**Background**

Workshops that overhaul hydraulic cylinders lift them from pallets, carry them to a bench and stand them on end. Crane slings are slow and let the load swing. We will build a pneumatic balancing manipulator on a column for these shops: one operator guides the load by hand while air carries its weight. We expect to sell 60 a year.

**Goals**

- Carry 160 kg at a reach of 3,025 mm, to stations all round the column, without unwinding.
- Grip a 130 mm barrel, up to 2.3 m long, with a 22 mm pipe running beside it 88 mm from its axis. Turn it from lying to upright.
- Pick up and set down with the barrel's axis from 0.25 to 1.6 m above the floor.
- Lift the full load at 0.3 m/s or more.
- Last ten years at 100 lifts a day.
- Works cost under 15,000 euros.

**Constraints**

- No floor bolts. Footprint within 1.7 m square, mass under 2,500 kg, moved by a pallet truck with forks 85 mm high. Static factor against tipping at least 1.3.
- Only compressed air is available, through G1/2: 0.7 MPa rated, 0.8 at most, with dips to 0.6. State the capacity during a dip.
- If air fails, the load must neither fall nor come loose. A hanging load must not be releasable. Gripping and releasing need both hands (ISO 13851).
- A stop control must lie 0.6 to 1.7 m above the floor at every working height.
- Indoors, 5 to 40 °C, oily hands and oil mist. EN 14238 applies.
- The maker has a general fabrication and machine shop with welding, milling, sheet work and painting. Regular suppliers offer castings, forgings, mouldings, gear cutting, heat treatment, plating and pneumatic components.

---

**Keeping the balance wherever the load hangs**

The operator will fold and stretch the arm all day, so the balancing force must not depend on how far out the load is. With one rigid lifting boom, 160 kg at 3.025 m asks 160 × 9.81 × 3.025 = 4.7 kN m, and less as the reach shortens. The air pressure would have to follow the reach. I choose a parallelogram of 1,540 mm links that carries an upright elbow, with a forearm that only swings level. Wherever the forearm points, the load then asks 160 × 9.81 × 1.54 = 2.4 kN m. The reach adds up as 1,540 + 185 + 1,300 = 3,025 mm.

The arm's own weight brings the demand to about 6.3 kN m with the links level. A single 200 mm cylinder on a 280 mm lever gives 31,400 mm² × 0.7 MPa × 0.28 m = 6.15 kN m, which is too little, and the next bore is 250. Two 150 mm cylinders, one pulling above the link and one pushing below it, give 24.2 kN × 0.28 m = 6.8 kN m. Their trunnions stand on the pivot's vertical line, 280 mm above and below it. Their moment therefore falls with the cosine of the lift angle, as the weight's does, and one pressure balances the whole lift.

From -25 to +40 degrees the barrel's axis travels from 0.15 to 1.79 m. A polyurethane buffer on a threaded rod takes the last 4 degrees at the top, and the cylinders' cushions end the lift below.

The lower link keeps the elbow upright and pays for it: up to 38 kN of compression at full reach with the arm raised. It has to straddle the lower cylinder, so it is two 55 × 12 bars tied by two battens. Levelling plates at the head move its rear pin to true the elbow.

**Standing without bolts**

With the load turned outward at full reach, I estimate 850 kg m of tipping about the line through two feet, 705 mm from the column's axis. Base, column and head hold with about 1,865 kg × 0.705 m = 1,315 kg m. A steel slab, 1,470 mm square and 65 thick, supplies 1,089 kg of that; without it the machine falls over. Concrete of that weight would be over 200 mm thick and lift the deck with it. Below the slab the forks find openings 637 wide and 92 high, on all four sides.

The column sees about 12 kN m. A 219 × 8 tube has a section modulus of 270 cm³, so the stress is 44 MPa.

**Three axes turned by hand**

Slew, elbow and swivel each run on two opposed taper roller bearings, clamped by a locknut on a distance tube that is faced to set the preload. At the slew, 12 kN m over an effective spread of about 250 mm puts 48 kN on each 30218, well below its static rating. The elbow's 30214 pair and the swivel's 32008 pair have it easier.

There is no motor, but a parked arm must not drift on a floor that is slightly out of level. Half a degree asks 12 kN m × 0.0087 = 104 N m at the slew, about 40 at the elbow and 6 at the swivel. Spring-applied disc brakes, freed by air, hold at a friction of 0.4:

- slew: 2 × 0.4 × 2,400 N × 0.197 m = 378 N m
- elbow: about 240 N m, since 700 of its 2,200 N go into bending the thin disc against the second lining
- swivel: 2 × 0.4 × 950 N × 0.074 m = 56 N m

At full reach a push of 125 N overcomes the slew brake, so it parks the arm and does not fix it.

The forearm is a rectangular sleeve, 120 × 80 × 6, that takes over from a bent 102 × 5 tube. With about 276 kg of tool and load hanging from it, and the load swung outward, the two see about 60 and 75 MPa at their roots.

**Holding and turning the barrel**

A saddle comes down on the barrel and pulls two jaws shut beneath it through links, so one 160 mm cylinder centres the part between four pads. It pushes with 20,100 mm² × 0.7 = 14 kN, and I estimate 12 kN on the pads in all. At a friction of 0.35 that holds 4.2 kN along the barrel, against 1.57 kN of weight when it stands upright. The jaw pads are hard laminate, because the barrel must slide up them: their 35 degree flats would lock at a friction of 0.7. The saddle's pads are rubber, and the 61 mm between them lets the pipe pass.

For the tilt, a 100 mm cylinder pulls 5.15 kN on a lever of 185 mm with the load level. That is 950 N m against the load's 160 × 9.81 × 0.26 = 408. The gripper and the turning geometry take some of the surplus, and 1.8 times the need remains at the worst angle.

**Air that fails, hands that slip**

Piloted check valves on the jaw and tilt cylinders trap their air. A blocking valve and a hose-break valve in each port do the same for the lift. The jaws open only with both hands pressed, and only once the lift pressure has dropped into a window of 0.35 to 0.43 MPa. A hanging load sinks at its own pressure. That stays above the window for anything over about 16 kg, since 160 kg add 0.25 MPa to the empty tool's 0.405. A limit valve cancels the release just before the arm's lower end, so the cushions cannot pass for a support.

Air enters the column through a lockable venting valve. It passes a rotary union and the hollow slew spindle to a cabinet behind the head. One 8 mm hose and six signal hoses of 4 mm run between the links and through the elbow and forearm to a seven-passage union at the swivel. Slew and swivel therefore turn endlessly; stops limit the elbow to 300 degrees.

**Making sixty a year**

A cast elbow or head would need patterns that 60 sets cannot repay. Under the 15,000 euro aim I build the structure from laser-cut S355 plate and sawn tube, welded and painted. This asks for flat outlines, and for most bearing seats to be finished after welding. The slew spindle, the swivel shaft and the heavily loaded pins are 42CrMo4; the elbow spindle and the tilt shaft are welded in, so they are S355. The base is S235. The jaw cylinder is ours, because it is only 182 mm long without its lid, where a standard one of that bore and stroke takes over 240. Lift and tilt cylinders, bearings, brake cylinders, valves, rod ends and fittings are bought.

Assembly starts with the base and column. Then come the hub with its bearings, the head, both links, the lift cylinders, the elbow and the forearm. The tool is built on a bench in groups, and these are hung on last. The cabinet's valve plate comes out as one unit. The elbow brake slides out toward the links with the forearm in place. Four grease nipples serve the taper bearings.

**Against the brief**

- 160 kg at 3,025 mm: expected at 0.7 MPa, but not yet shown; balance needs about 0.655, and that margin of 7% rests on estimated weights. They must be summed piece by piece before release, and the balance pressure measured on the first machine. In a dip to 0.6 it carries 110 kg.
- All round without unwinding: met.
- Barrel and pipe, lying to upright: the turn is met, 90 degrees; a safe hold on the upright barrel is still open. The pads' friction is to be tested with oily barrels. Twofold safety needs 2 × 1.57 / 12 = 0.26; below that, a strap from the gripper frame must hold the upright barrel from beneath.
- Barrel axis 0.25 to 1.6 m: met at the bottom, where release works down to 0.18 m; missed by about 60 mm at the top. There the open jaws must rise 62 + 88 + 11 = 161 mm to lift their tips over the pipe on top of the barrel, and the buffer begins at 1.70 m. The tool must hang 65 mm higher, from a longer column or a shorter gooseneck, and the stop's pull cord must grow by as much. Release then still works at 0.245 m; that leaves only some 5 mm at either end, so both heights are to be measured on the first machine.
- 0.3 m/s with full load: to be tested; I expect 14 degrees a second, or 0.38 m/s with the links level and 0.32 with the barrel at 1.6 m. More needs 0.75 MPa.
- Ten years at 100 lifts a day: to be tested. The welds between gripper frame and carriers are the weak spot. At 250,000 lifts a class 71 weld bears 71 × ∛8 / 1.35 = 105 MPa, and carriers 12 mm thick would put an estimated range of 120 MPa on it. They are 15 mm thick and welded through, which makes it 120 × 12 / 15 = 96 MPa. That is under a tenth below the limit, on an estimate. The range must be calculated for the worst load position before release, and the carriers made thicker if it comes out higher. These welds also need regular inspection.
- Footprint: met, 1,500 mm square. Mass: met by estimate, 2,070 to 2,200 kg. Pallet truck: met.
- Tipping factor 1.3: met by estimate, 1,315 / 850 = 1.55.
- Air only, G1/2: met.
- Air failure and two-hand control: provided, to be tested on each machine.
- No release of a hanging load: met by estimate above about 16 kg, missed for anything lighter; the thresholds are to be tested on each machine. The window must move below the empty tool's 0.405 MPa and the lift bleed down to it, so that some of the tool's own weight must first rest on the part; the cylinders' friction sets the new limits. Once begun, the opening must last while both hands press, with the lift back at no-load pressure; otherwise the freed tool drops, leaves the window and stops its jaws barely open.
- Stop between 0.6 and 1.7 m: met. The stop buttons are level with the hands, so above +28 degrees of lift even the lower one is too high: with the barrel at 1.6 m it is at 1.78 m. There a pull-cord stop under the handle serves. Its knob hangs 0.4 m to the side of the load, never above 1.69 m, and 10 mm clear of the floor with the arm right down.
- EN 14238: to be tested, with a proof load. Oil mist and 5 to 40 °C: to be tested. Oily hands: missed, since the hand grips are EPDM, which swells in mineral oil; they and the hose grommets must be NBR.
- Cost: not costed; suppliers' prices and shop hours must be added up against the 15,000 euros. Plate weldments, plain steel ballast and standard cylinders serve it.

Three clearances are tight: about 5 mm between the lower cylinder's eye and the link boss with the arm up, 2 mm between that cylinder's end caps and the lower link's bars, and 4.5 mm between an open jaw and the tilt cylinder's limit plate. All three need checking on every machine.

The model that follows has neither the new release window nor the higher tool nor the NBR parts yet. All three, the summed weights, the carrier welds, the cost and the oily-barrel test must be settled before it goes to the shop.

design.py (build123d, millimetres) builds the pieces and their assembly, and ends with product, the parts list, where each made piece names the folder of its shop programs. Its other words: bodies: what moves as one, the first standing still; joins: how the copies of a body hold; joints: a tree, each at 0 in the pose drawn; stops: copies that meet at the end of a range; loops: pins that close a linkage; followers: pushed along until they touch; springs: their two ends; cables: drawn only; order: each copy with the way it comes from, and how far; show: about six seconds of the product at work; bends: pressed aside as the other moves; carries: the load of its use; yearly: how many are made in a year; spec: the ratings, loads, sizes and flows of such a product; drives: what moves each axis; tools: tool points with their payload. Part 1 of 6:

FILE: design.py
"""Column-mounted pneumatic balancing manipulator with a tilting jaw gripper, for 160 kg at 3025 mm."""

import math
from functools import cache

from build123d import *


# ---- Axes, as the arm stands
BASE_TURN = 25  # of the base's edges against the arm
PIVOT_Z, LINK_GAP, LINK_LENGTH = 2985, 180, 1540
ELBOW_OFFSET, FOREARM_REACH = 185, 1300
FOREARM_TURN, TOOL_TURN = -66.5, 40.5
LIFT_RANGE, ELBOW_SWING, TILT_SWING, JAW_STROKE = (-25, 40), 150, 90, 65
PAYLOAD, PRESSURE = 160, 0.7  # kg, MPa
SLIP = 0.4  # play of a cut hole round a piece that is welded into it
FIT = 0.02  # what a fixed pin or a g6 journal is under its bore
TIGHT = 0.012  # what a k5 journal is over its bearing's bore

# ---- Base
BASE_SIDE, BASE_CORNER, DECK_Z, DECK_T = 1500, 35, 190, 20
SKIRT_H, SKIRT_T = 65, 8
BALLAST_SIDE, BALLAST_CORNER, BALLAST_T = 1470, 115, 65
SKID_Z, SKID_T, SKID_W, SKID_EDGE, SKID_END = 5, 8, 130, 740, 650
CORNER_LEG, CORNER_T, WEB_T = 90, 8, 10
BALLAST_Z = DECK_Z - DECK_T - BALLAST_T
FORK_H = BALLAST_Z - SKID_Z - SKID_T
FOOT_AT, FOOT_BOSS_D, FOOT_BOSS_H, FOOT_BOSS_THREAD, FOOT_STEM = 705, 40, 82, 50, 120

# ---- Column and slewing hub
FOOT_PLATE, FOOT_PLATE_T, FOOT_BOLTS = 600, 20, 510
COLUMN_D, COLUMN_WALL, COLUMN_TOP = 219, 8, 2185
FLANGE_D, FLANGE_T, FLANGE_PCD, FLANGE_BOLTS = 324, 20, 284, 6
COLUMN_Z = DECK_Z + FOOT_PLATE_T
COLUMN_LENGTH = COLUMN_TOP - FLANGE_T - COLUMN_Z
GUSSET_H, GUSSET_T, LONG_GUSSET, SHORT_GUSSET = 290, 10, 190, 105
INLET_Z, INLET_TURN = 1850, -45  # its shut-off is in reach from the floor
HUB_D, HUB_SPIGOT, HUB_BORE, HUB_Z, HUB_H = 236, 202, 140, 2100, 270
HUB_SEATS = (35, 220)  # bearing shoulders above the hub's foot
HUB_PILOT, HUB_PILOT_H, HUB_TAIL = 201, 12, 194  # a short pilot in the column's flange; the tail hangs clear of the raw tube
HUB_NIPPLE_Z, HUB_NIPPLE_TURN = 2225, 225
DISC_T, SLEW_DISC_D, SLEW_DISC_PCD, SECTOR_PCD = 8, 426, 210, 270
SPINDLE_Z, SPINDLE_COLLAR, SPINDLE_FLANGE, SPINDLE_FLANGE_T, SPINDLE_PCD, SPINDLE_PILOT = 2078, 130, 140, 28, 102, 60
SECTOR_PIN = (-203, 92)
PAD_INSET, CALIPER_GAP, CALIPER_HALF, CALIPER_SCREWS = 16, 1, 24, (40, 66)  # of a caliper's pads from the rim, and from the disc
BRAKE_BRACKET_T = 20  # the pads' friction bends both brackets flatwise
CALIPERS = {"Slew": (63, 90, 2400), "Swivel": (40, 80, 950)}  # bore, height above the disc, and the springs' force in N

# ---- Head
HEAD_Z, HEAD_TOP, HEAD_HALF, HEAD_INSIDE, HEAD_T, HEAD_LEAN = 2400, 3305, 112, 110, 15, 3.6
HEAD_BASE_HALF, HEAD_BASE_T, HEAD_WEB_H, HEAD_WEB_T = HEAD_HALF - 2, 25, 215, 10
HEAD_OUTSIDE = HEAD_INSIDE + HEAD_T
TIE_X, TIE_W, TIE_T = 32, 44, 8
BULKHEAD_AT, HOSE_PLATE_POSTS, HOSE_PLATE_RISE, HOSE_PLATE_T = (-46, -96), (-62, -12), 40, 3
HEAD_GUSSET_W, HEAD_GUSSET_H, HEAD_GUSSET_T = 45, 200, 8
TRUNNION_Z, TRUNNION_D, TRUNNION_SCREWS, RETAINER_T = 280, 35, 50, 4
PIN_D, PIN_THREAD, PIN_WASHER_D, PIN_WASHER_T, SIDE_PLAY = 35, 20, 50, 8, 0.1
ADJUSTER_W, ADJUSTER_T, ADJUSTER_LOCK = 84, 15, 120
ADJUSTER_LUG_X, ADJUSTER_LUG_T, ADJUSTER_SCREW_Y = 52, 15, 10
STOP_X, STOP_Y, STOP_Z, STOP_BRACKET_T, STOP_GUIDE_T, STOP_GUIDE_HOLE = -182, -108, 2671, 20, 15, 24
BUFFER_DROP, BUFFER_D, BUFFER_H, STOP_ROD_L = 425, 40, 40, 445  # the guide squeezes the buffer by a quarter over the last 4 degrees of the lift
STOP_BOSS_D, STOP_BOSS_PROUD = 40, 3  # it passes through the link
CABINET_W, CABINET_H, CABINET_DEEP, CABINET_Z, SHEET_T = 280, 400, 186, 2757, 1.5
CABINET_SCREWS, DOOR_DEEP, DOOR_GAP, DOOR_AJAR, HINGE_D, HINGE_Y = 300, 20, 2, 6, 12, 130
LIP_PROUD, LIP_LAP = 18, 12
MOUTH_W, MOUTH_H = CABINET_W - 2 * SHEET_T, CABINET_H - 2 * SHEET_T  # over the lip, and of the door
DOOR_LOCK_X, DOOR_LOCK_HOLE, TRIM_AT = -110, 20.5, (-110, 145)
STRIKE_REACH, STRIKE_T, STRIKE_SUNK, CAM_PLAY = 14, 3, 2, 1
CAM_Z = DOOR_DEEP + DOOR_GAP + STRIKE_SUNK + STRIKE_T + CAM_PLAY
TANK_D, TANK_H, TANK_OFF, TANK_DEEP, TANK_SCREWS, TANK_PORT_Y, TANK_HOLE = 140, 400, 85, 80, 200, -130, 32
VALVE_SCREWS, GROMMET_BORE, GROMMET_HOLE = 30, 22, 28
SUPPLY_HOSE, LIFT_HOSE, BUNDLE = 16, 12, 18  # the bundle is one hose of 8 with six of 4 round it, 16 across, in a braided sleeve
CABINET_VALVES_AT = {"filter": (-62, -70), "manifold": (-62, 24), "relay": (60, -95), "dump": (60, -50), "selector": (60, -22), "blocking": (60, 13), "no-load": (15, 62), "load": (80, 62),
                     "guard": (-92, 48), "over": (-92, 78), "under": (-42, 78), "cut-off": (-42, 48), "bleed": (-16, 0)}
STANDOFF_D, STANDOFF_H, STANDOFFS, VALVE_PLATE_T = 7.1, 10, (228, 190), 2
BUNDLE_AT, FEED_AT, LIFT_HOSES_AT = (-42, 122), (0, 135), (92, 165)  # holes for hoses

# ---- Parallelogram and lift cylinders
LINK_D, LINK_WALL, LINK_STUB, LINK_CAP_T = 127, 6, 52, 3
BOSS_D, BOSS_HALF, BOSS_SEAT, BOSS_BORE = 90, 90, 60, 62
BAR_H, BAR_T, BAR_HOLE_X, BAR_OUTSIDE = 55, 12, -1250, BOSS_HALF - 1
BATTENS_X, BATTEN_W, BATTEN_T = (-750, -1200), 60, 8
LUG_X, LUG_Z, LUG_T, LUG_GAP, LUG_PIN_D = 1000, 230, 12, 32, 25
HOSE_Y, HOSE_Z, HOSE_CLIPS, CLIP_T, CLIP_HOLE = -42, -103, (-300, -600, -1250), 4, 24
LIFT_BORE, LIFT_ROD, LIFT_BARREL, LIFT_TIES = 150, 32, 158, 122
LIFT_REAR, LIFT_FRONT, LIFT_CAP, LIFT_NOSE = 130, 608, 30, 665
LIFT_EYE_ROOT = 40  # the rear eye's shank and the cap's nuts clear the lower link's boss with the arm up, however the elbow is levelled
LIFT_STROKE, LIFT_DRAWN_OUT = 320, (202, 120)  # of the upper and the lower rod, with the arm level
LIFT_LIMIT_AT, LIFT_LIMIT_PAD_T, LIFT_LIMIT_SCREWS = 80, 20, 20  # the valve's place along the lower link
LIFT_LIMIT_BODY, PLUNGER_PROUD, PLUNGER_TRAVEL = (30, 16, 28), 10, 6
PLUNGER_PRESSED = 4.5  # with the arm right down; the valve has switched at 2.5, which is 1.4 degrees before
LIFT_SPAN = math.hypot(LUG_X, TRUNNION_Z - LUG_Z)  # trunnion to rod eye

# ---- Elbow
CHEEK_INSIDE, CHEEK_T, CHEEK_FRONT, CHEEK_TOP, CHEEK_HOLE = 92, 12, -97, 102, (-49, -48)
ELBOW_HOUSING_D, ELBOW_BORE, ELBOW_Z, ELBOW_H = 145, 112, 2886, 214
ELBOW_SEATS, ELBOW_DECK_T, ELBOW_WEB_T, ELBOW_TOP_Z = (28, 172), 15, 12, 3070
ELBOW_WEB_X = ELBOW_OFFSET + CHEEK_FRONT
COVER_HALF, COVER_FRONT, COVER_CORNER, COVER_H, COVER_SLOPE, COVER_TAIL = 91.5, 90, 48, 230, 24.5, 132
COVER_SCREWS_X, COVER_SPACER = (77, -25), 12  # in the lower and the upper deck; the lower screws stand on spacers
ELBOW_DISC_D, ELBOW_DISC_T, ELBOW_DISC_BORE, ELBOW_DISC_Z, ELBOW_DISC_PCD, ELBOW_STOP_R = 344, 5.5, 112, 3105, 138, 135
ELBOW_COLLAR, ELBOW_STEP, ELBOW_SPINDLE_Z = 100, 96, 2870
ELBOW_PAD_R, FLAT_BRAKE_BORE, FLAT_BRAKE_FORCE, LINING_T, BRAKE_HOSE_AT = 161, 80, 2200, 5, (74, 48)
FLAT_BRAKE_STROKE, BRAKE_SHIM_T = 2, 1.5  # what clamping leaves of the stroke is for wear
FLAT_BRAKE_EARS = [(14, -66), (14, 66)]  # their screws stand clear of the disc's rim
STOP_POST_D, STOP_POST_H, STOP_HEAD_D = 24, 33, 18
BRIDGE_T, BRIDGE_BEND, BRIDGE_X, BRIDGE_SCREWS, BRIDGE_SLOT = 6, 8, (-32, 33), [(-44, 73), (15, 73)], 3
PAD_GAP = 0.3  # set with a feeler gauge on the mounted disc: by the shims below it, and in the bridge's slots above; 700 N bend the disc that far
CLAMPING_TRAVEL = 2 * PAD_GAP + 0.25  # the lining's own gap, the disc's bend over the other, and the bridge's give
BRIDGE_Z = ELBOW_DISC_Z + ELBOW_DISC_T + PAD_GAP + LINING_T - PIVOT_Z
STOP_POST_TURN = 180 - ELBOW_SWING - 2 * math.degrees(math.asin((STOP_POST_D + STOP_HEAD_D) / 4 / ELBOW_STOP_R))  # a screw's head meets them

# ---- Forearm and tool swivel
ROOT_FOOT_D, ROOT_FOOT_T, ROOT_FACING, ROOT, ROOT_R, ROOT_H, ROOT_CAP_T = 160, 15, 1, 80, 8, 128, 4
ROOT_BORE, ROOT_WINDOW, ROOT_WINDOW_DEEP = 56, 44, 25  # they let the hoses bend into the sleeve
SLEEVE_H, SLEEVE_WALL, SLEEVE_R, SLEEVE_LENGTH = 120, 6, 12, 660
NOSE_H, NOSE_LAND, NOSE_BORE = 56, 14, 61
NECK_D, NECK_WALL, NECK_R, NECK_RISE, NECK_LAP = 102, 5, 370, 3.5, 64
CONE_H, CONE_D, UNION_PIN_DROP = 78, 88, 8
TOOL_FLANGE_D, TOOL_FLANGE_T, TOOL_FLANGE_Z, TOOL_FLANGE_PCD, TOOL_SPIGOT = 150, 12, 2275, 128, 80
ROOT_Z = ELBOW_DISC_Z + ELBOW_DISC_T + ROOT_FOOT_T - ROOT_FACING
NECK_Z = TOOL_FLANGE_Z + TOOL_FLANGE_T + CONE_H
SLEEVE_Z = ROOT_Z + SLEEVE_H / 2 / math.cos(math.radians(NECK_RISE))  # it stands on the foot
NECK_DROP = SLEEVE_Z - NECK_Z - NECK_R / math.cos(math.radians(NECK_RISE)) + (FOREARM_REACH - NECK_R - ROOT / 2) * math.tan(math.radians(NECK_RISE))
NECK_RUN = (FOREARM_REACH - NECK_R * (1 + math.sin(math.radians(NECK_RISE))) - ROOT / 2) / math.cos(math.radians(NECK_RISE)) - SLEEVE_LENGTH + NECK_LAP
SWIVEL_Z, SWIVEL_D, SWIVEL_WAIST, SWIVEL_FLANGE_T = 2120, 106, 100, 18
SWIVEL_SEATS, SWIVEL_BORE, SWIVEL_COLLAR, SWIVEL_SHAFT_Z = (32, 130), 60, 50, 1998
SWIVEL_GROOVE, SWIVEL_GROOVE_DEEP, SPANNER_HOLE_Z, SPANNER_HOLE_TURN = 3, 1.5, 28, 32
SWIVEL_DISC_D, SWIVEL_DISC_PCD, STOP_RING_Z, STOP_RING_D, STOP_RING_H = 180, 88, 2160, 118, 20
BUMPER_R, BUMPER_TURN, BUMPER_Z, BUMPER_ARM_T = 112, -99, 2066, 15

# ---- Tool post
STUB, STUB_H, STUB_SCREWS, TUBE_WALL = 60, 74, (24, 58), 5
STUB_PLAY = 0.05  # of the swivel shaft in the stub's bore
YOKE_Z, YOKE_T, YOKE_HALF, YOKE_FRONT, YOKE_BACK, LEVEL_X = 1978, 12, 95, -54, 92, 75
BEAM, BEAM_WALL, BEAM_R, BEAM_Z, BEAM_END, POST_X = 70, 8, 12, 1913, 98, -100
SMALL_PIN_D, KEEPER_T, KEEPER_REACH = 16, 3, 38
MAST, MAST_WALL, MAST_X, MAST_Z, MAST_H = 25, 2.5, 42, 1830, 395
RAIL_W, RAIL_T, BOX_SCREWS = 25, 6, (256, 344)
BOX_W, BOX_H, BOX_DEEP, BOX_LID, BOX_WALL, BOX_X, BOX_Z = 300, 400, 90, 30, 4, -10, 2018
BOX_LID_SCREWS, BOX_GLANDS = (264, 330), (-70, -10, 50)
BOX_SIDE_GLANDS, BOX_DIMPLES = (-42, -75), [(s * x, y) for s in (-1, 1) for x in (114, 130) for y in (-114, 32, 114)]
CONDUIT, JAW_CONDUIT = 22, 25  # their bores are 18 and 20, and the fullest of each holds hoses that measure 16 and 16.7 across
GLANDS = {CONDUIT: 25, JAW_CONDUIT: 32}  # the thread of each one's gland
BOX_VALVES_AT = {"grip": (-65, -100), "tilt": (65, -100), "supply": (0, -55), "close": (-70, -10), "open": (70, -10), "run line": (0, 10), "close or hold": (-70, 40), "free or run": (0, 45),
                 "open or empty": (70, 40), "hold": (-70, 75), "run": (0, 80), "interlock": (70, 75), "load": (-70, 110)}
BOX_PLATE_Z, BOX_PLATE_SCREWS = 14, (236, 256)
TILT_Z, TILT_X, TILT_TOP, TILT_LEVER = 1000, -62, (-125, 1845), (-194, -122)
TILT_BOSS_D, TILT_BOSS_X, TILT_BOSS_L, TILT_SEATS, TILT_CAP_PCD, TILT_CAP_T = 104, -150, 92, (32, 63), 86, 4
TILT_SHAFT_D, TILT_SHAFT_END, LEVER_T, TILT_LUG_T = 60, 305, 15, 20
TILT_BORE, TILT_ROD, TILT_STROKE, TILT_SIDE, TILT_CAP, TILT_HOLES, CLEVIS_H = 100, 25, 320, 112, 42, 89, 41  # ISO 15552
CLEVIS_GAP, CLEVIS_W, LUG_BUSH_FLANGE = 25, 75, 1.5  # ISO 15552 narrow clevis AB6
TILT_BODY = 138 + TILT_STROKE
TILT_SPAN = math.dist(TILT_TOP, (TILT_LEVER[0], TILT_Z + TILT_LEVER[1]))
LIMIT_GAP, LIMIT_T = 53, 12

# ---- Handles
HANDLE_D, HANDLE_WALL, HANDLE_R, HANDLE_LOW, HANDLE_TOP, HANDLE_FLAT_T = 25, 2, 55, 850, 1765, 8
HANDLE_Y, UPRIGHT_X, UPRIGHT_HALF, UPRIGHT_TOP = 150, -270, 150, 1786
HANDLE_CROSS, HANDLE_COPE = 20, 25.1
GRIP_X, GRIP_HALF, HANDLE_KNEE, GRIP_D = -335, 310, 200, 35
BRACE_D, BRACE_Z = 8, 1560
STAY_Z, STAY_T, STAY_PAD, STAY_PAD_T, STAY_SCREWS = 1115, 8, (60, 80), 10, (38, 50)
STAY_FACE = POST_X - BEAM / 2 - STAY_PAD_T
HANDLE_ARM_Z, HANDLE_ARM_L, HANDLE_CLAMPS, HANDLE_SCREWS, CLAMP_HALF = 1700, 100, 62, 33, 18  # DIN 3015 clamps
STATION_H, STATION_GLAND_X, BUTTON_GAP = 140, -52, 44
STATION_Z, STATION_STRAPS, LEVER_VALVE_Z, LEVER_VALVE_STRAPS = (995, 1560), 124, 1185, 50
PULL_STOP_Y, PULL_STOP_BODY, PULL_CORD, PULL_KNOB = 100, (50, 26, 36), 141, 40  # the knob clears the floor by 10 with the arm right down, and stays under 1.7 m with it right up

# ---- Gripper; heights count from the jaw pivots
GRIPPER_AT = (220, -260, 1060)  # far enough aside for the open jaws to swing past the tilt cylinder's limit plate
JAW_PIVOT, JAW_PIN, JAW_SPACER, SADDLE_PIN = 95, (101, -63), (95, -116), (65, -140)
PLATE_T, FRAME_INSIDE, JAW_INSIDE, SADDLE_INSIDE = 10, 51, 40, 29
FRAME_LEFT, FRAME_RIGHT, FRAME_H, FRAME_END_H, CARRIER_X, CARRIER_T = -152, 126, 106, 56, 68.5, 15
CARRIER_KNEE, CARRIER_KNEE_R, CARRIER_NOTCH, FRAME_TAIL = 135, 30, (32, 40), 140  # the frame's top runs back over both carriers
LOAD_D, LOAD_Z, VEE, PAD_T = 130, -263, 35, 5
SHOE_SPAN, SHOE_HALF, SADDLE_FOOT_SPAN, SADDLE_FOOT_HALF = (-22, 85), 150, (-8, 28), 120
SHOE_PAD_SPAN, SHOE_PAD_HALF, BACKING_T = (-18, 36), 145, 2
SHOE_SCREWS = [(26, s * y) for s in (-1, 1) for y in (70, 125)]  # above the line on which the load slides and lies
SADDLE_STUDS = [(17, s * 85) for s in (-1, 1)]
PART_VALVE_AT = (6, 0)
SADDLE_TOP, SADDLE_BLOCK_T, SADDLE_NOTCH, JAW_LINK_T = -60, 25, 40, 25
JAW_LINK = math.dist((JAW_PIVOT + JAW_PIN[0], JAW_PIN[1]), SADDLE_PIN)
KEEPER_TURNS = {"pivot": 104, "jaw": 184, "saddle": 74}
CLAMP_BORE, CLAMP_OD, CLAMP_SIDE, CLAMP_TIES, CLAMP_ROD = 160, 168, 170, 134, 35
CLAMP_BASE_T, CLAMP_BARREL, CLAMP_CAP_T = 24, 138, 20
CLAMP_SPIGOT, PISTON_T, PISTON_Z, PISTON_BOSS_D, PISTON_BOSS_H, RECESS_DRILL = 12, 24, 174, 40, 10, 25
RING_ROOT, RING_GROOVE, RING_AT = 151.6, 6.6, 13  # an O-ring of 5 is squeezed 16%
GUIDE_ROOT, GUIDE_GROOVE, GUIDE_AT, GUIDE_T = 156.9, 5.8, 3, 1.5
CLAMP_Z = FRAME_H + PLATE_T
CLAMP_TOP = CLAMP_Z + CLAMP_BASE_T + CLAMP_BARREL + CLAMP_CAP_T

# ---- Standard parts
G18, G14, G12 = 9.73, 13.16, 20.96  # ISO 228 pipe threads
PITCH = {5: 0.8, 6: 1, 8: 1.25, 10: 1.5, 12: 1.75, 16: 2, 20: 2.5, 24: 2, 25: 1.5, 32: 1.5, G18: 0.907, G14: 1.337, G12: 1.814}
TAP_DRILL = {5: 4.2, 6: 5, 8: 6.8, 10: 8.5, 12: 10.2, 16: 14, 20: 17.5, 24: 22, G14: 11.8, G12: 19.25}
CLEAR = {5: 5.5, 6: 6.6, 8: 9, 10: 11, 12: 13.5, 16: 17.5, 20: 22}
FLATS = {5: 8, 6: 10, 8: 13, 10: 16, 12: 18, 16: 24, 20: 30, 24: 36}
KEY = {5: 4, 6: 5, 8: 6, 10: 8, 12: 10, 16: 14, 20: 17}
CAP_HEAD = {5: 8.5, 6: 10, 8: 13, 10: 16, 12: 18, 16: 24, 20: 30}
HEX_HEAD = {8: 5.3, 10: 6.4, 12: 7.5, 16: 10, 20: 12.5}
NUT_H = {5: 4.7, 6: 5.2, 8: 6.8, 10: 8.4, 12: 10.8, 16: 14.8, 20: 18}
WASHER = {8: (8.4, 16, 1.6), 12: (13, 24, 2.5), 16: (17, 30, 3), 20: (21, 37, 3)}
# ISO 355: bore, outside, width, inner ring, outer ring, roller, rollers, raceway angle, roller angle, apex, apex to roller
TAPER = {30218: (90, 160, 32.5, 30, 26, 16.4, 21, 15.996, 14.158, -231.165, 255.526), 30214: (70, 125, 26.25, 24, 21, 12.9, 20, 15.996, 14.144, -179.922, 199.5),
         32008: (40, 68, 19, 19, 14.5, 6.6, 22, 13.856, 12.358, -114.304, 126.157)}
SPHERICAL = {2207: (35, 72, 28), 2205: (25, 52, 23)}  # sealed spherical roller bearings: bore, outside, width
SEAT = {number: sizes[1] - 0.025 for number, sizes in {**TAPER, **SPHERICAL}.items()}  # N7, for the outer rings
GREASE_RING_T, DISTANCE_WALL = 0.5, {90: 5, 70: 4, 40: 3}
LOCKNUT = {90: (120, 16, 2), 70: (92, 12, 2), 40: (58, 9, 1.5)}  # DIN 981: outside, height, pitch
THREAD_LENGTH = {90: 27, 70: 20, 40: 15}
SWIVEL_SHAFT_TOP = SWIVEL_Z + SWIVEL_SEATS[1] + TAPER[32008][2] + THREAD_LENGTH[40] - 2 * LOCKNUT[40][2]  # the thread runs on for two pitches under the cone
# ISO 12240-4 by thread: bore, ball width, eye width, eye, ball, centre to end, thread length, shank, flats
ROD_END = {20: (20, 25, 18, 46, 34.9, 77, 33, 27.5, 30), 24: (25, 31, 22, 60, 42.9, 94, 42, 32, 36)}
LIFT_SHOULDER = LIFT_SPAN - ROD_END[24][5] - 12
TILT_SHOULDER = TILT_SPAN - ROD_END[20][5] - 10
LEVER_X = TILT_X + ROD_END[20][1] / 2 + WASHER[20][2]

UP, DOWN = (Align.CENTER, Align.CENTER, Align.MIN), (Align.CENTER, Align.CENTER, Align.MAX)
X, Y, Z = Vector(1, 0, 0), Vector(0, 1, 0), Vector(0, 0, 1)
BOTH = (-1, 1)


# ---------------------------------------------------------------- sketches and features
def sin(degrees):
    return math.sin(math.radians(degrees))


def cos(degrees):
    return math.cos(math.radians(degrees))


def tan(degrees):
    return math.tan(math.radians(degrees))


def polar(radius, degrees):
    return radius * cos(degrees), radius * sin(degrees)


def facing(at, way, x=None):
    """A place whose z points that way."""
    return Location(Plane(Vector(at), x_dir=x or (Y if abs(Vector(way).X) > 0.9 else X), z_dir=way))


def upright(x, y, z):
    """For a plate that stands in XZ and reaches from y toward -Y."""
    return Location((x, y, z), (90, 0, 0))


def across(x, y, z):
    """For a plate that stands in YZ and reaches from x toward +X."""
    return facing((x, y, z), X)


def outline(*corners):
    """A polygon through (x, y); a third number rounds that corner."""
    with BuildSketch() as shape:
        area = sum(a[0] * b[1] - b[0] * a[1] for a, b in zip(corners, corners[1:] + corners[:1]))
        Polygon(*[c[:2] for c in (corners if area > 0 else corners[::-1])], align=None)
        for x, y, radius in (c for c in corners if len(c) == 3):
            fillet(shape.vertices().sort_by_distance((x, y, 0))[0], radius)
    return shape.sketch


def belt(*wheels):
    """The outline of a belt laid anticlockwise round circles (x, y, radius); 0 is a corner, and a negative radius a hollow."""
    runs = []
    for (x0, y0, r0), (x1, y1, r1) in zip(wheels, wheels[1:] + wheels[:1]):
        way = math.atan2(y1 - y0, x1 - x0) + math.asin((r0 - r1) / math.hypot(x1 - x0, y1 - y0))
        out = Vector(math.sin(way), -math.cos(way))
        runs.append((Vector(x0, y0) + out * r0, Vector(x1, y1) + out * r1))
    with BuildSketch() as shape:
        with BuildLine():
            for (start, end), (after, _) in zip(runs, runs[1:] + runs[:1]):
                Line(start, end)
                if (after - end).length > 1e-6:
                    TangentArc(end, after, tangent=end - start)
        make_face()
    return shape.sketch


def octagon(width, height, corner):
    x, y = width / 2, height / 2
    return outline((x, y - corner), (x - corner, y), (corner - x, y), (-x, y - corner), (-x, corner - y), (corner - x, -y), (x - corner, -y), (x, corner - y))


def half_section(*corners):
    """The section of a turned piece through (diameter, z); a third number chamfers that corner."""
    spots, points = [Vector(c[0] / 2, c[1]) for c in corners], []
    for k, (corner, spot) in enumerate(zip(corners, spots)):
        sides = (spots[k - 1], spots[(k + 1) % len(spots)])
        points += [spot + (side - spot).normalized() * corner[2] for side in sides] if len(corner) == 3 else [spot]
    with BuildSketch(Plane.XZ) as shape:
        Polygon(*points, align=None)
    return shape.sketch


def threaded_journal(d, end, way, shoulder):
    """The corners from a shaft's end, over its locknut's thread and its g6 journal, to the shoulder. The cones slide on, and the nut clamps them."""
    thread = end + way * THREAD_LENGTH[d]
    return [(d, end, LOCKNUT[d][2]), (d, thread), (d - FIT, thread + way), (d - FIT, shoulder)]


def mirrored(corners):
    """The other end of a section that is alike at both."""
    return [(c[0], -c[1], *c[2:]) for c in corners[::-1]]


def square_tube(width, height, wall, radius):
    with BuildSketch() as shape:
        RectangleRounded(width, height, radius)
        RectangleRounded(width - 2 * wall, height - 2 * wall, radius - wall, mode=Mode.SUBTRACT)
    return shape.sketch


def holes(d, *spots):
    """Holes right through, along z."""
    with Locations(*spots):
        Cylinder(d / 2, 2000, mode=Mode.SUBTRACT)


def sunk_holes(d, face, *spots):
    """Clearance holes along z with the countersink of ISO 10642 in the face at that height."""
    holes(CLEAR[d], *spots)
    with Locations(*[(x, y, face) for x, y in spots]):
        Cone(CLEAR[d] / 2, 1.12 * d, 1.12 * d - CLEAR[d] / 2, align=DOWN, mode=Mode.SUBTRACT)


def blind(d, depth, *places):
    with Locations(*places):
        Cylinder(d / 2, depth, align=DOWN, mode=Mode.SUBTRACT)


def tapped(d, depth, *places):
    """Blind threads, drilled three pitches deeper; each place lies on the face, with z outward."""
    blind(d, depth, *places)
    blind(TAP_DRILL[d], depth + 3 * PITCH[d], *places)


def grease_way(outside, bore, z, turn):
    """A nipple's place on a housing, and the depth of its passage into the room between the bearings."""
    return Rot(0, 0, turn) * across(outside / 2, 0, z), (outside - bore) / 2 + 2


def grease_hole(place, depth):
    tapped(6, 8, place)
    blind(TAP_DRILL[6], depth, place)


HUB_GREASE = grease_way(HUB_D, HUB_BORE, HUB_NIPPLE_Z - HUB_Z, HUB_NIPPLE_TURN)
ELBOW_GREASE = grease_way(ELBOW_HOUSING_D, ELBOW_BORE, sum(ELBOW_SEATS) / 2, 180)
SWIVEL_GREASE = grease_way(SWIVEL_WAIST, SWIVEL_BORE, 105, 180)
TILT_GREASE = grease_way(TILT_BOSS_D, SWIVEL_BORE, sum(TILT_SEATS) / 2, 0)


def caliper_back(name):
    """From a caliper's pads to the face by which its carrier is screwed on."""
    return CALIPERS[name][0] / 2 + 30


def ring(pcd, count, start=0):
    return [polar(pcd / 2, start + 360 * k / count) for k in range(count)]


def grid(width, height):
    return [(sx * width / 2, sy * height / 2) for sx in BOTH for sy in BOTH]


def rear_edge(z):
    """The head's sloping back at that height above the floor."""
    return HEAD_HALF - (z - HEAD_Z) * tan(HEAD_LEAN)


def on_vee(out, along, turn):
    """A point of the gripper's section, that far out from the load's axis toward turn, and that far along the flat there."""
    return out * cos(turn) - along * sin(turn), LOAD_Z + out * sin(turn) + along * cos(turn)


def round_plate(outside, inside, thickness):
    with BuildPart() as plate:
        Cylinder(outside / 2, thickness, align=UP)
        holes(inside, (0, 0))
    return plate.part


def distance_tube(number, shoulders):
    """Between two cones, about its middle. It is faced to suit the housing, which sets the bearings' preload"""
    bore, _, total, width, *_ = TAPER[number]
    end = (shoulders[1] - shoulders[0]) / 2 + total - width
    half = [(bore + 2 * DISTANCE_WALL[bore], end, 0.5), (bore + 1, end)]
    with BuildPart() as tube:
        revolve(half_section(*half, *mirrored(half)), Axis.Z)
    return tube.part


def tray(width, height, deep):
    """Sheet with four edges folded up."""
    t = SHEET_T
    with BuildPart() as sheet:
        for turn, long, wide in ((0, width, height), (90, height, width)):
            with BuildSketch(Plane.XZ.rotated((0, 0, turn))):
                add(outline((-long / 2, deep), (-long / 2, 0, 2 * t), (long / 2, 0, 2 * t), (long / 2, deep),
                            (long / 2 - t, deep), (long / 2 - t, t, t), (t - long / 2, t, t), (t - long / 2, deep)))
            extrude(amount=wide / 2 - 2 * t, both=True)
    return sheet.part


# ---------------------------------------------------------------- base and column
def make_deck():
    with BuildPart() as deck:
        extrude(octagon(BASE_SIDE, BASE_SIDE, BASE_CORNER), DECK_T)
        holes(CLEAR[20], *grid(FOOT_BOLTS, FOOT_BOLTS))
    return deck.part


def make_ballast():
    with BuildPart() as slab:
        extrude(octagon(BALLAST_SIDE, BALLAST_SIDE, BALLAST_CORNER), BALLAST_T)
        tapped(20, 45, *[(x, y, BALLAST_T) for x, y in grid(FOOT_BOLTS, FOOT_BOLTS)])
    return slab.part


def mitred_flat(length):
    inner = length / 2 - SKIRT_T * tan(22.5)
    with BuildPart() as flat:
        extrude(outline((-inner, -SKIRT_T / 2), (inner, -SKIRT_T / 2), (length / 2, SKIRT_T / 2), (-length / 2, SKIRT_T / 2)), SKIRT_H / 2, both=True)
    return flat.part


def make_skirt():
    return mitred_flat(BASE_SIDE - 2 * BASE_CORNER)


def make_skirt_corner():
    return mitred_flat(BASE_CORNER / cos(45))


def make_skid():
    mitre, inner = SKID_END - SKID_EDGE + SLIP, SKID_EDGE - SKID_W - SLIP
    with BuildPart() as skid:
        extrude(outline((-inner, -SKID_W), (inner, -SKID_W), (SKID_END, mitre), (SKID_END, 0, 4), (-SKID_END, 0, 4), (-SKID_END, mitre)), SKID_T)
    return skid.part


def make_corner_post():
    with BuildPart() as post:
        extrude(outline((0, 0), (CORNER_LEG, 0), (CORNER_LEG, CORNER_T), (CORNER_T, CORNER_T), (CORNER_T, CORNER_LEG), (0, CORNER_LEG)), FORK_H)
    return post.part


def make_fork_web():
    with BuildPart() as web:
        Box(SKID_W - 10, FORK_H, WEB_T, align=UP)
    return web.part


def make_foot_boss():
    with BuildPart() as boss:
        revolve(half_section((20, 0), (FOOT_BOSS_D, 0, 1), (FOOT_BOSS_D, FOOT_BOSS_H, 1), (TAP_DRILL[20], FOOT_BOSS_H), (TAP_DRILL[20], FOOT_BOSS_THREAD), (20, FOOT_BOSS_THREAD)), Axis.Z)
    return boss.part


def make_foot_plate():
    with BuildPart() as plate:
        with BuildSketch():
            RectangleRounded(FOOT_PLATE, FOOT_PLATE, 30)
        extrude(amount=FOOT_PLATE_T)
        holes(CLEAR[20], *grid(FOOT_BOLTS, FOOT_BOLTS))
        holes(80, (0, 0))  # vent
    return plate.part


def make_column():
    with BuildPart() as tube:
        Cylinder(COLUMN_D / 2, COLUMN_LENGTH, align=UP)
        Cylinder(COLUMN_D / 2 - COLUMN_WALL, COLUMN_LENGTH, align=UP, mode=Mode.SUBTRACT)
        blind(G12, 2 * COLUMN_WALL, facing((0, COLUMN_D / 2, INLET_Z - COLUMN_Z), Y))
    return tube.part


def gusset(reach):
    with BuildPart() as plate:
        extrude(outline((16, 0), (reach, 0), (reach, 35, 12), (45, GUSSET_H, 30), (0, GUSSET_H), (0, 16)), GUSSET_T)
    return plate.part


def make_long_gusset():
    return gusset(LONG_GUSSET)


def make_short_gusset():
    return gusset(SHORT_GUSSET)


def make_flange():
    """On the column, and on the hub."""
    with BuildPart() as flange:
        add(round_plate(FLANGE_D, HUB_SPIGOT + SLIP, FLANGE_T))
        holes(CLEAR[16], *ring(FLANGE_PCD, FLANGE_BOLTS, 45))
    return flange.part


def make_hub():
    seat, shoulder, (low, high) = SEAT[30218], COLUMN_TOP + FLANGE_T - HUB_Z, HUB_SEATS
    flange = shoulder - FLANGE_T
    with BuildPart() as hub:
        revolve(half_section((seat, 0, 1), (HUB_TAIL, 0, 3), (HUB_TAIL, flange - HUB_PILOT_H - 6), (HUB_PILOT, flange - HUB_PILOT_H), (HUB_PILOT, flange), (HUB_SPIGOT, flange + 1), (HUB_SPIGOT, shoulder),
                             (HUB_D, shoulder), (HUB_D, HUB_H, 1), (seat, HUB_H, 1), (seat, high), (HUB_BORE, high), (HUB_BORE, low), (seat, low)), Axis.Z)
        grease_hole(*HUB_GREASE)
        tapped(8, 16, *[(x, y, HUB_H) for x, y in ring(SLEW_DISC_PCD, 6)])
    return hub.part


def make_slew_disc():
    with BuildPart() as disc:
        add(round_plate(SLEW_DISC_D, SPINDLE_FLANGE + 6, DISC_T))
        sunk_holes(8, DISC_T, *ring(SLEW_DISC_PCD, 6))
        holes(8, *ring(SECTOR_PCD, 4, 20))
    return disc.part


def make_slew_spindle():
    """Its bore is the air passage from the rotary union to the head."""
    journal, top = TAPER[30218][0], HEAD_Z - SPINDLE_Z
    shoulder, flange, end, bore = HUB_Z + HUB_SEATS[1] + TAPER[30218][2] - SPINDLE_Z, top - SPINDLE_FLANGE_T, top + HEAD_BASE_T - 3, TAP_DRILL[G12]
    with BuildPart() as spindle:
        revolve(half_section((G12, 0), *threaded_journal(journal, 0, 1, shoulder), (SPINDLE_COLLAR, shoulder, 2), (SPINDLE_COLLAR, flange), (SPINDLE_FLANGE, flange, 1), (SPINDLE_FLANGE, top, 1),
                             (SPINDLE_PILOT, top), (SPINDLE_PILOT, end, 1), (G12, end), (G12, end - 16), (bore, end - 16), (bore, 16), (G12, 16)), Axis.Z)
        tapped(16, 26, *[(x, y, top) for x, y in ring(SPINDLE_PCD, 8, 22.5)])
    return spindle.part


def make_slew_distance_tube():
    return distance_tube(30218, HUB_SEATS)


# ---------------------------------------------------------------- head
def make_head_side():
    low, top = HEAD_Z - PIVOT_Z, HEAD_TOP - PIVOT_Z
    with BuildPart() as side:
        with BuildSketch():
            add(outline((-HEAD_HALF, low), (HEAD_HALF, low), (rear_edge(HEAD_TOP), top), (-HEAD_HALF, top, 15)))
            with Locations((0, -LINK_GAP)):
                SlotOverall(PIN_D + 12, PIN_D + 2, mode=Mode.SUBTRACT)  # the lower pin is levelled in it
            add(outline((-42, low + 45, 3), (75, low + 45, 3), (75, low + 61, 3), (-26, low + 61, 3), (-26, low + 76, 3), (-42, low + 76, 3)), mode=Mode.SUBTRACT)  # hose slot
        extrude(amount=HEAD_T)
        holes(PIN_D, (0, 0))
        holes(12, (0, -ADJUSTER_LOCK))
        holes(SPHERICAL[2205][1], (0, TRUNNION_Z), (0, -TRUNNION_Z))
        holes(8, *[(x, s * TRUNNION_Z + y) for s in BOTH for x, y in grid(TRUNNION_SCREWS, TRUNNION_SCREWS)])
        holes(CLEAR[5], (0, low + 80), (30, low + 80))
        tapped(5, 9, *[facing((x, top, HEAD_T / 2), Y) for x in HOSE_PLATE_POSTS])
        heights = [CABINET_Z + s * CABINET_SCREWS / 2 * cos(HEAD_LEAN) for s in BOTH]
        tapped(8, 18, *[facing((rear_edge(z), z - PIVOT_Z, HEAD_T / 2), (cos(HEAD_LEAN), sin(HEAD_LEAN), 0), Z) for z in heights])
    return side.part


def make_head_base():
    with BuildPart() as plate:
        Box(2 * HEAD_BASE_HALF, 2 * HEAD_INSIDE, HEAD_BASE_T, align=UP)
        holes(SPINDLE_PILOT + SLIP, (0, 0))
        holes(CLEAR[16], *ring(SPINDLE_PCD, 8, 22.5))
    return plate.part


def make_head_web():
    with BuildPart() as web:
        with Locations((0, HEAD_WEB_H / 2)):
            Box(2 * HEAD_INSIDE, HEAD_WEB_H, HEAD_WEB_T, align=UP)
        holes(40, (0, 42))  # for hoses
    return web.part


def make_head_tie():
    with BuildPart() as tie:
        Box(TIE_W, 2 * HEAD_OUTSIDE - 14, TIE_T, align=UP)
    return tie.part


def hose_plate_posts():
    return [(x, -HEAD_INSIDE - HEAD_T / 2) for x in HOSE_PLATE_POSTS]


def make_hose_plate():
    """Carries the upper cylinder's bulkhead fitting, beside the way of the rising cylinder."""
    with BuildPart() as plate:
        extrude(belt(*[(*spot, 8) for spot in hose_plate_posts()], (*BULKHEAD_AT, 17)), HOSE_PLATE_T)
        holes(20.5, BULKHEAD_AT)
        holes(CLEAR[5], *hose_plate_posts())
    return plate.part


def make_lift_limit_pad():
    """Inside the far head side, it brings the limit valve under the lower link's bar"""
    with BuildPart() as pad:
        with BuildSketch():
            RectangleRounded(LIFT_LIMIT_BODY[0] + 6, LIFT_LIMIT_BODY[2] - 4, 3)
        extrude(amount=LIFT_LIMIT_PAD_T)
        tapped(5, 12, *[(s * LIFT_LIMIT_SCREWS / 2, 0, LIFT_LIMIT_PAD_T) for s in BOTH])
    return pad.part


def make_head_gusset():
    with BuildPart() as plate:
        extrude(outline((8, 0), (HEAD_GUSSET_W, 0), (HEAD_GUSSET_W, 8), (6, HEAD_GUSSET_H), (0, HEAD_GUSSET_H), (0, 8)), HEAD_GUSSET_T)
    return plate.part


def make_slew_brake_bracket():
    """Welded all round to the head's base and web, where the slipping brake gives 45 MPa. x counts from the caliper's pads, and y from the middle of the disc."""
    inner, middle, base = SLEW_DISC_D / 2 - PAD_INSET, HUB_Z + HUB_H + DISC_T / 2, HEAD_Z + HEAD_BASE_T
    root = [(x - inner, z - middle) for x, z in ((HEAD_BASE_HALF - 60 * tan(HEAD_LEAN), base + 60), (HEAD_BASE_HALF, base), (HEAD_BASE_HALF, HEAD_Z))]
    with BuildPart() as bracket:
        extrude(outline(*root, (18, HEAD_Z - middle, 6), (18, 80, 6)), BRAKE_BRACKET_T)
        holes(CLEAR[8], *[(0, z) for z in CALIPER_SCREWS])
    return bracket.part


def make_sector_arm():
    """Takes a stop pin where the slew is to be limited."""
    with BuildPart() as arm:
        extrude(belt((-HEAD_BASE_HALF, 20, 0), (-HEAD_BASE_HALF, 80, 0), (*SECTOR_PIN, 15)), 8)
        holes(10, SECTOR_PIN)
    return arm.part


def make_adjuster():
    half, low = ADJUSTER_W / 2, -LINK_GAP - 34
    with BuildPart() as plate:
        with BuildSketch():
            add(belt((0, 0, half), (8 - half, low + 8, 8), (half - 8, low + 8, 8)))
            with Locations((0, -ADJUSTER_LOCK)):
                SlotCenterToCenter(6, CLEAR[12], mode=Mode.SUBTRACT)
        extrude(amount=ADJUSTER_T)
        holes(PIN_D, (0, 0), (0, -LINK_GAP))
    return plate.part


def make_adjuster_lug():
    with BuildPart() as lug:
        extrude(outline((0, -16), (22, -16, 8), (22, 16, 8), (0, 16)), ADJUSTER_LUG_T)
        holes(10, (ADJUSTER_SCREW_Y, 0))
    return lug.part


def make_stop_bracket():
    with BuildPart() as plate:
        extrude(outline((-25, 0, 3), (93, 0, 3), (93, 76, 3), (-25, 76, 3)), STOP_BRACKET_T)
        holes(CLEAR[8], (5, 46), (53, 46))
    return plate.part


def make_stop_guide():
    with BuildPart() as guide:
        extrude(outline((-25, -HEAD_OUTSIDE - STOP_Y), (25, -HEAD_OUTSIDE - STOP_Y), (25, 17, 6), (-25, 17, 6)), STOP_GUIDE_T)
        holes(STOP_GUIDE_HOLE, (0, 0))
    return guide.part


def make_retainer():
    """The four-armed plate that holds a trunnion bearing in."""
    arm = TRUNNION_SCREWS / 2
    with BuildPart() as plate:
        extrude(belt(*[w for k in range(4) for w in ((*polar(arm / cos(45), 90 * k + 45), 9), (*polar(38, 90 * k + 90), -11))]), RETAINER_T)
        holes(38, (0, 0))
        holes(CLEAR[8], *grid(TRUNNION_SCREWS, TRUNNION_SCREWS))
    return plate.part


def make_trunnion():
    """It bends 11 minutes of arc at its ends under the cylinder, which its spherical bearings follow."""
    bore, _, width = SPHERICAL[2205]
    seat, end, d = HEAD_OUTSIDE - width, HEAD_OUTSIDE + RETAINER_T, TRUNNION_D - FIT
    half = [(d, seat - 6, 1), (bore + 6, seat - 6), (bore + 6, seat), (bore + TIGHT, seat), (bore + TIGHT, end, 1), (0, end)]
    with BuildPart() as shaft:
        revolve(half_section(*half, *mirrored(half)), Axis.Z)
    return shaft.part


def tapped_pin(d, half):
    """It slides through fork and bearings, and is drawn up between two end washers."""
    side = [(d - FIT, half - 0.2, 1.5), (0, half - 0.2)]
    with BuildPart() as pin:
        revolve(half_section(*side, *mirrored(side)), Axis.Z)
        tapped(10, PIN_THREAD, *[facing((0, 0, s * (half - 0.2)), Z * s) for s in BOTH])
    return pin.part


def make_head_pin():
    return tapped_pin(PIN_D, HEAD_OUTSIDE + ADJUSTER_T)


def make_elbow_pin():
    return tapped_pin(PIN_D, CHEEK_INSIDE + CHEEK_T)


def make_lug_pin():
    return tapped_pin(LUG_PIN_D, LUG_GAP / 2 + LUG_T)


def make_end_washer():
    with BuildPart() as washer:
        revolve(half_section((0, 0), (PIN_WASHER_D, 0, 0.5), (PIN_WASHER_D, PIN_WASHER_T, 1.5), (0, PIN_WASHER_T)), Axis.Z)
        sunk_holes(10, PIN_WASHER_T, (0, 0))
    return washer.part


def side_spacer(reach):
    """Between the bearing's inner ring and the fork. It is faced to suit the welded fork, which sets the play"""
    length, bore = reach - BOSS_SEAT - SPHERICAL[2207][2] - SIDE_PLAY, PIN_D + 0.2
    with BuildPart() as spacer:
        revolve(half_section((bore, 0), (48, 0), (48, length, 0.5), (bore, length, 0.5)), Axis.Z)
    return spacer.part


def make_head_spacer():
    return side_spacer(HEAD_INSIDE)


def make_elbow_spacer():
    return side_spacer(CHEEK_INSIDE)


def cabinet_holes():
    """(wall, diameter, place on it): on the back x and y, on the other walls the way along and the depth."""
    return [*[("back", CLEAR[8], spot) for spot in grid(2 * HEAD_INSIDE + HEAD_T, CABINET_SCREWS)],
            *[("back", STANDOFF_D, spot) for spot in grid(*STANDOFFS)],
            ("back", GROMMET_HOLE, BUNDLE_AT), ("floor", GROMMET_HOLE, FEED_AT), *[("back", GROMMET_HOLE, (s * LIFT_HOSES_AT[0], LIFT_HOSES_AT[1])) for s in BOTH],
            ("floor", 12.5, TRIM_AT), ("far", TANK_HOLE, (TANK_PORT_Y, TANK_DEEP)),
            *[("far", CLEAR[8], (s * TANK_SCREWS / 2, TANK_DEEP)) for s in BOTH]]


def on_wall(wall, spot):
    """The outside of the cabinet there, z outward."""
    a, b = spot
    return {"back": facing((a, b, 0), -Z), "floor": facing((a, -CABINET_H / 2, b), -Y), "roof": facing((a, CABINET_H / 2, b), Y), "far": facing((CABINET_W / 2, a, b), X)}[wall]

def make_cabinet():
    with BuildPart() as cabinet:
        add(tray(CABINET_W, CABINET_H, CABINET_DEEP - LIP_PROUD))
        for wall, d, spot in cabinet_holes():
            blind(d, SHEET_T, on_wall(wall, spot))
    return cabinet.part


def lip(length):
    """Four strips, welded inside the cabinet's walls, make its stepped mouth."""
    with BuildPart() as flat:
        Box(length, LIP_PROUD + LIP_LAP, SHEET_T, align=UP)
    return flat.part


def make_long_lip():
    return lip(MOUTH_H - 2 * SHEET_T)


def make_short_lip():
    return lip(MOUTH_W - 2 * SHEET_T)


def mounting_plate(width, height, screws, valves):
    """Its valves are screwed on from behind, and come out with it"""
    with BuildPart() as plate:
        with BuildSketch():
            RectangleRounded(width, height, 6)
        extrude(amount=VALVE_PLATE_T)
        holes(CLEAR[5], *grid(*screws), *[(x + s * VALVE_SCREWS / 2, y) for x, y in valves.values() for s in BOTH])
    return plate.part


def make_cabinet_plate():
    return mounting_plate(STANDOFFS[0] + 16, STANDOFFS[1] + 20, STANDOFFS, CABINET_VALVES_AT)


def make_lock_strike():
    with BuildPart() as strike:
        extrude(outline((0, -25), (STRIKE_REACH, -18, 4), (STRIKE_REACH, 18, 4), (0, 25)), STRIKE_T)
    return strike.part


def make_door():
    with BuildPart() as door:
        add(tray(MOUTH_W, MOUTH_H, DOOR_DEEP))
        holes(DOOR_LOCK_HOLE, (DOOR_LOCK_X, 0))
    return door.part


# ---------------------------------------------------------------- parallelogram
def make_link_tube():
    with BuildPart() as tube:
        with BuildSketch(Plane.YZ.offset(LINK_STUB)):
            Circle(LINK_D / 2)
            Circle(LINK_D / 2 - LINK_WALL, mode=Mode.SUBTRACT)
        extrude(amount=-LINK_LENGTH - 2 * LINK_STUB)
        holes(BOSS_D + SLIP, (0, 0), (-LINK_LENGTH, 0))
        holes(STOP_BOSS_D + SLIP, (STOP_X, 0))
    return tube.part


def make_link_cap():
    return round_plate(LINK_D - 2 * LINK_WALL, 4, LINK_CAP_T)  # with a vent


def make_link_boss():
    seat = SEAT[2207]
    half = [(BOSS_D, BOSS_HALF, 1), (seat, BOSS_HALF, 1), (seat, BOSS_SEAT), (BOSS_BORE, BOSS_SEAT)]
    with BuildPart() as boss:
        revolve(half_section(*half, *mirrored(half)), Axis.Z)
    return boss.part


def make_link_bar():
    with BuildPart() as bar:
        with Locations((-LINK_LENGTH / 2, 0)):
            Box(LINK_LENGTH, BAR_H, BAR_T, align=UP)
        holes(BOSS_D, (0, 0), (-LINK_LENGTH, 0))
        holes(10, (BAR_HOLE_X, 0))
    return bar.part


def make_link_batten():
    """Two of them make a frame of the lower link's bars, which bear up to 38 kN in compression: the pair then buckles sideways at 120 kN or more."""
    with BuildPart() as batten:
        Box(BATTEN_W, 2 * (BAR_OUTSIDE - BAR_T), BATTEN_T, align=UP)
    return batten.part


def make_cylinder_lug():
    foot = math.sqrt(LINK_D**2 - LUG_GAP**2) / 2 - LUG_Z
    with BuildPart() as lug:
        extrude(belt((-10, foot, 0), (125, foot, 0), (30, -125, 85), (0, 0, 35), (-45, -95, -55)), LUG_T)
        holes(LUG_PIN_D, (0, 0))
    return lug.part


def make_stop_boss():
    length = LINK_D / 2 + STOP_BOSS_PROUD - STOP_Y - ROD_END[20][1] / 2
    with BuildPart() as boss:
        revolve(half_section((0, 0), (STOP_BOSS_D, 0, 1), (STOP_BOSS_D, length, 4), (0, length)), Axis.Z)
        tapped(20, 34, (0, 0, length))
    return boss.part


def make_hose_clip():
    with BuildPart() as clip:
        with BuildSketch():
            add(belt((HOSE_Y, HOSE_Z, 17), (-8, -40, 0), (-40, -25, 0)))
            Circle(LINK_D / 2, mode=Mode.SUBTRACT)
        extrude(amount=CLIP_T)
        holes(CLIP_HOLE, (HOSE_Y, HOSE_Z))
    return clip.part


# ---------------------------------------------------------------- elbow
def make_cheek():
    with BuildPart() as cheek:
        extrude(belt((CHEEK_FRONT, CHEEK_TOP, 0), (CHEEK_FRONT - 4, -104, -4), (-105, -118, 8), (-100, -162, -28), (0, -LINK_GAP, 50), (10, 15, 40), (BRIDGE_X[1], CHEEK_TOP, 0)), CHEEK_T)
        holes(PIN_D, (0, 0), (0, -LINK_GAP))
        holes(8, *BRIDGE_SCREWS)
        holes(CLEAR[5], CHEEK_HOLE)
    return cheek.part


def elbow_deck(tail, screw_x):
    """Holds the housing in front of the cheeks"""
    half, front, corner = COVER_HALF - SHEET_T, SHEET_T + 1 - COVER_FRONT, COVER_CORNER
    side = [(front, half - corner), (front + corner, half), (ELBOW_WEB_X, half), (ELBOW_WEB_X, CHEEK_INSIDE), (tail, CHEEK_INSIDE)]
    with BuildPart() as deck:
        extrude(outline(*side, *[(x, -y) for x, y in side[::-1]]), ELBOW_DECK_T)
        holes(ELBOW_HOUSING_D + SLIP, (0, 0))
        holes(8, BRAKE_HOSE_AT)
        tapped(6, 14, *[facing((screw_x, s * half, ELBOW_DECK_T / 2), Y * s) for s in BOTH])
    return deck.part


def make_lower_deck():
    return elbow_deck(ELBOW_WEB_X + ELBOW_WEB_T, COVER_SCREWS_X[0])


def make_upper_deck():
    with BuildPart() as deck:
        add(elbow_deck(ELBOW_OFFSET + 12, COVER_SCREWS_X[1]))
        holes(STOP_POST_D + SLIP, *[polar(ELBOW_STOP_R, s * STOP_POST_TURN) for s in BOTH])
        holes(6, *[(ELBOW_PAD_R + x, y) for x, y in FLAT_BRAKE_EARS])
    return deck.part


def make_brake_shim():
    """Its slots let it be pushed under the slackened brake from the arm's side."""
    near, far = FLAT_BRAKE_EARS
    with BuildPart() as shim:
        with BuildSketch():
            add(belt((0, 0, 38), (*near, 10), (0, 0, 38), (*far, 10)))
            with Locations(*[(x - 20, y) for x, y in FLAT_BRAKE_EARS]):
                SlotCenterToCenter(40, CLEAR[6], mode=Mode.SUBTRACT)
        extrude(amount=BRAKE_SHIM_T)
    return shim.part


def make_elbow_stop_post():
    with BuildPart() as post:
        revolve(half_section((0, 0), (STOP_POST_D, 0), (STOP_POST_D, STOP_POST_H, 1), (0, STOP_POST_H)), Axis.Z)
    return post.part


def make_elbow_web():
    with BuildPart() as web:
        Box(2 * CHEEK_INSIDE, ELBOW_TOP_Z - ELBOW_Z - ELBOW_DECK_T, ELBOW_WEB_T, align=UP)
    return web.part


def bearing_housing(outside, height, seat, bore, shoulders, grease):
    low, high = shoulders
    with BuildPart() as housing:
        revolve(half_section((seat, 0, 1), (outside, 0, 1), (outside, height, 1), (seat, height, 1), (seat, high), (bore, high), (bore, low), (seat, low)), Axis.Z)
        grease_hole(*grease)
    return housing.part


def make_elbow_housing():
    return bearing_housing(ELBOW_HOUSING_D, ELBOW_H, SEAT[30214], ELBOW_BORE, ELBOW_SEATS, ELBOW_GREASE)


def cover_hem(x):
    """The cover's sloping lower edge, from its top."""
    return -COVER_H - (x + COVER_FRONT) * tan(COVER_SLOPE)


def cover_facets():
    """One half of the cover, from its middle round to its side: the flats between the bends, each from start to end on the outside."""
    cut, corners = 2 * SHEET_T * tan(22.5), [Vector(-COVER_FRONT, 0), Vector(-COVER_FRONT, COVER_HALF - COVER_CORNER), Vector(COVER_CORNER - COVER_FRONT, COVER_HALF), Vector(COVER_TAIL, COVER_HALF)]
    return [(a + (b - a).normalized() * cut * (k > 0), b - (b - a).normalized() * cut * (k < 2)) for k, (a, b) in enumerate(zip(corners, corners[1:]))]


def cover_side(start):
    """The outline of a side, behind its bend; the tail lies inside the cheek."""
    step = ELBOW_Z - ELBOW_TOP_Z - ELBOW_DECK_T - 10
    return [(start, cover_hem(start)), (COVER_TAIL, cover_hem(COVER_TAIL)), (COVER_TAIL, step), (ELBOW_WEB_X - 1, step), (ELBOW_WEB_X - 1, 0), (start, 0)]
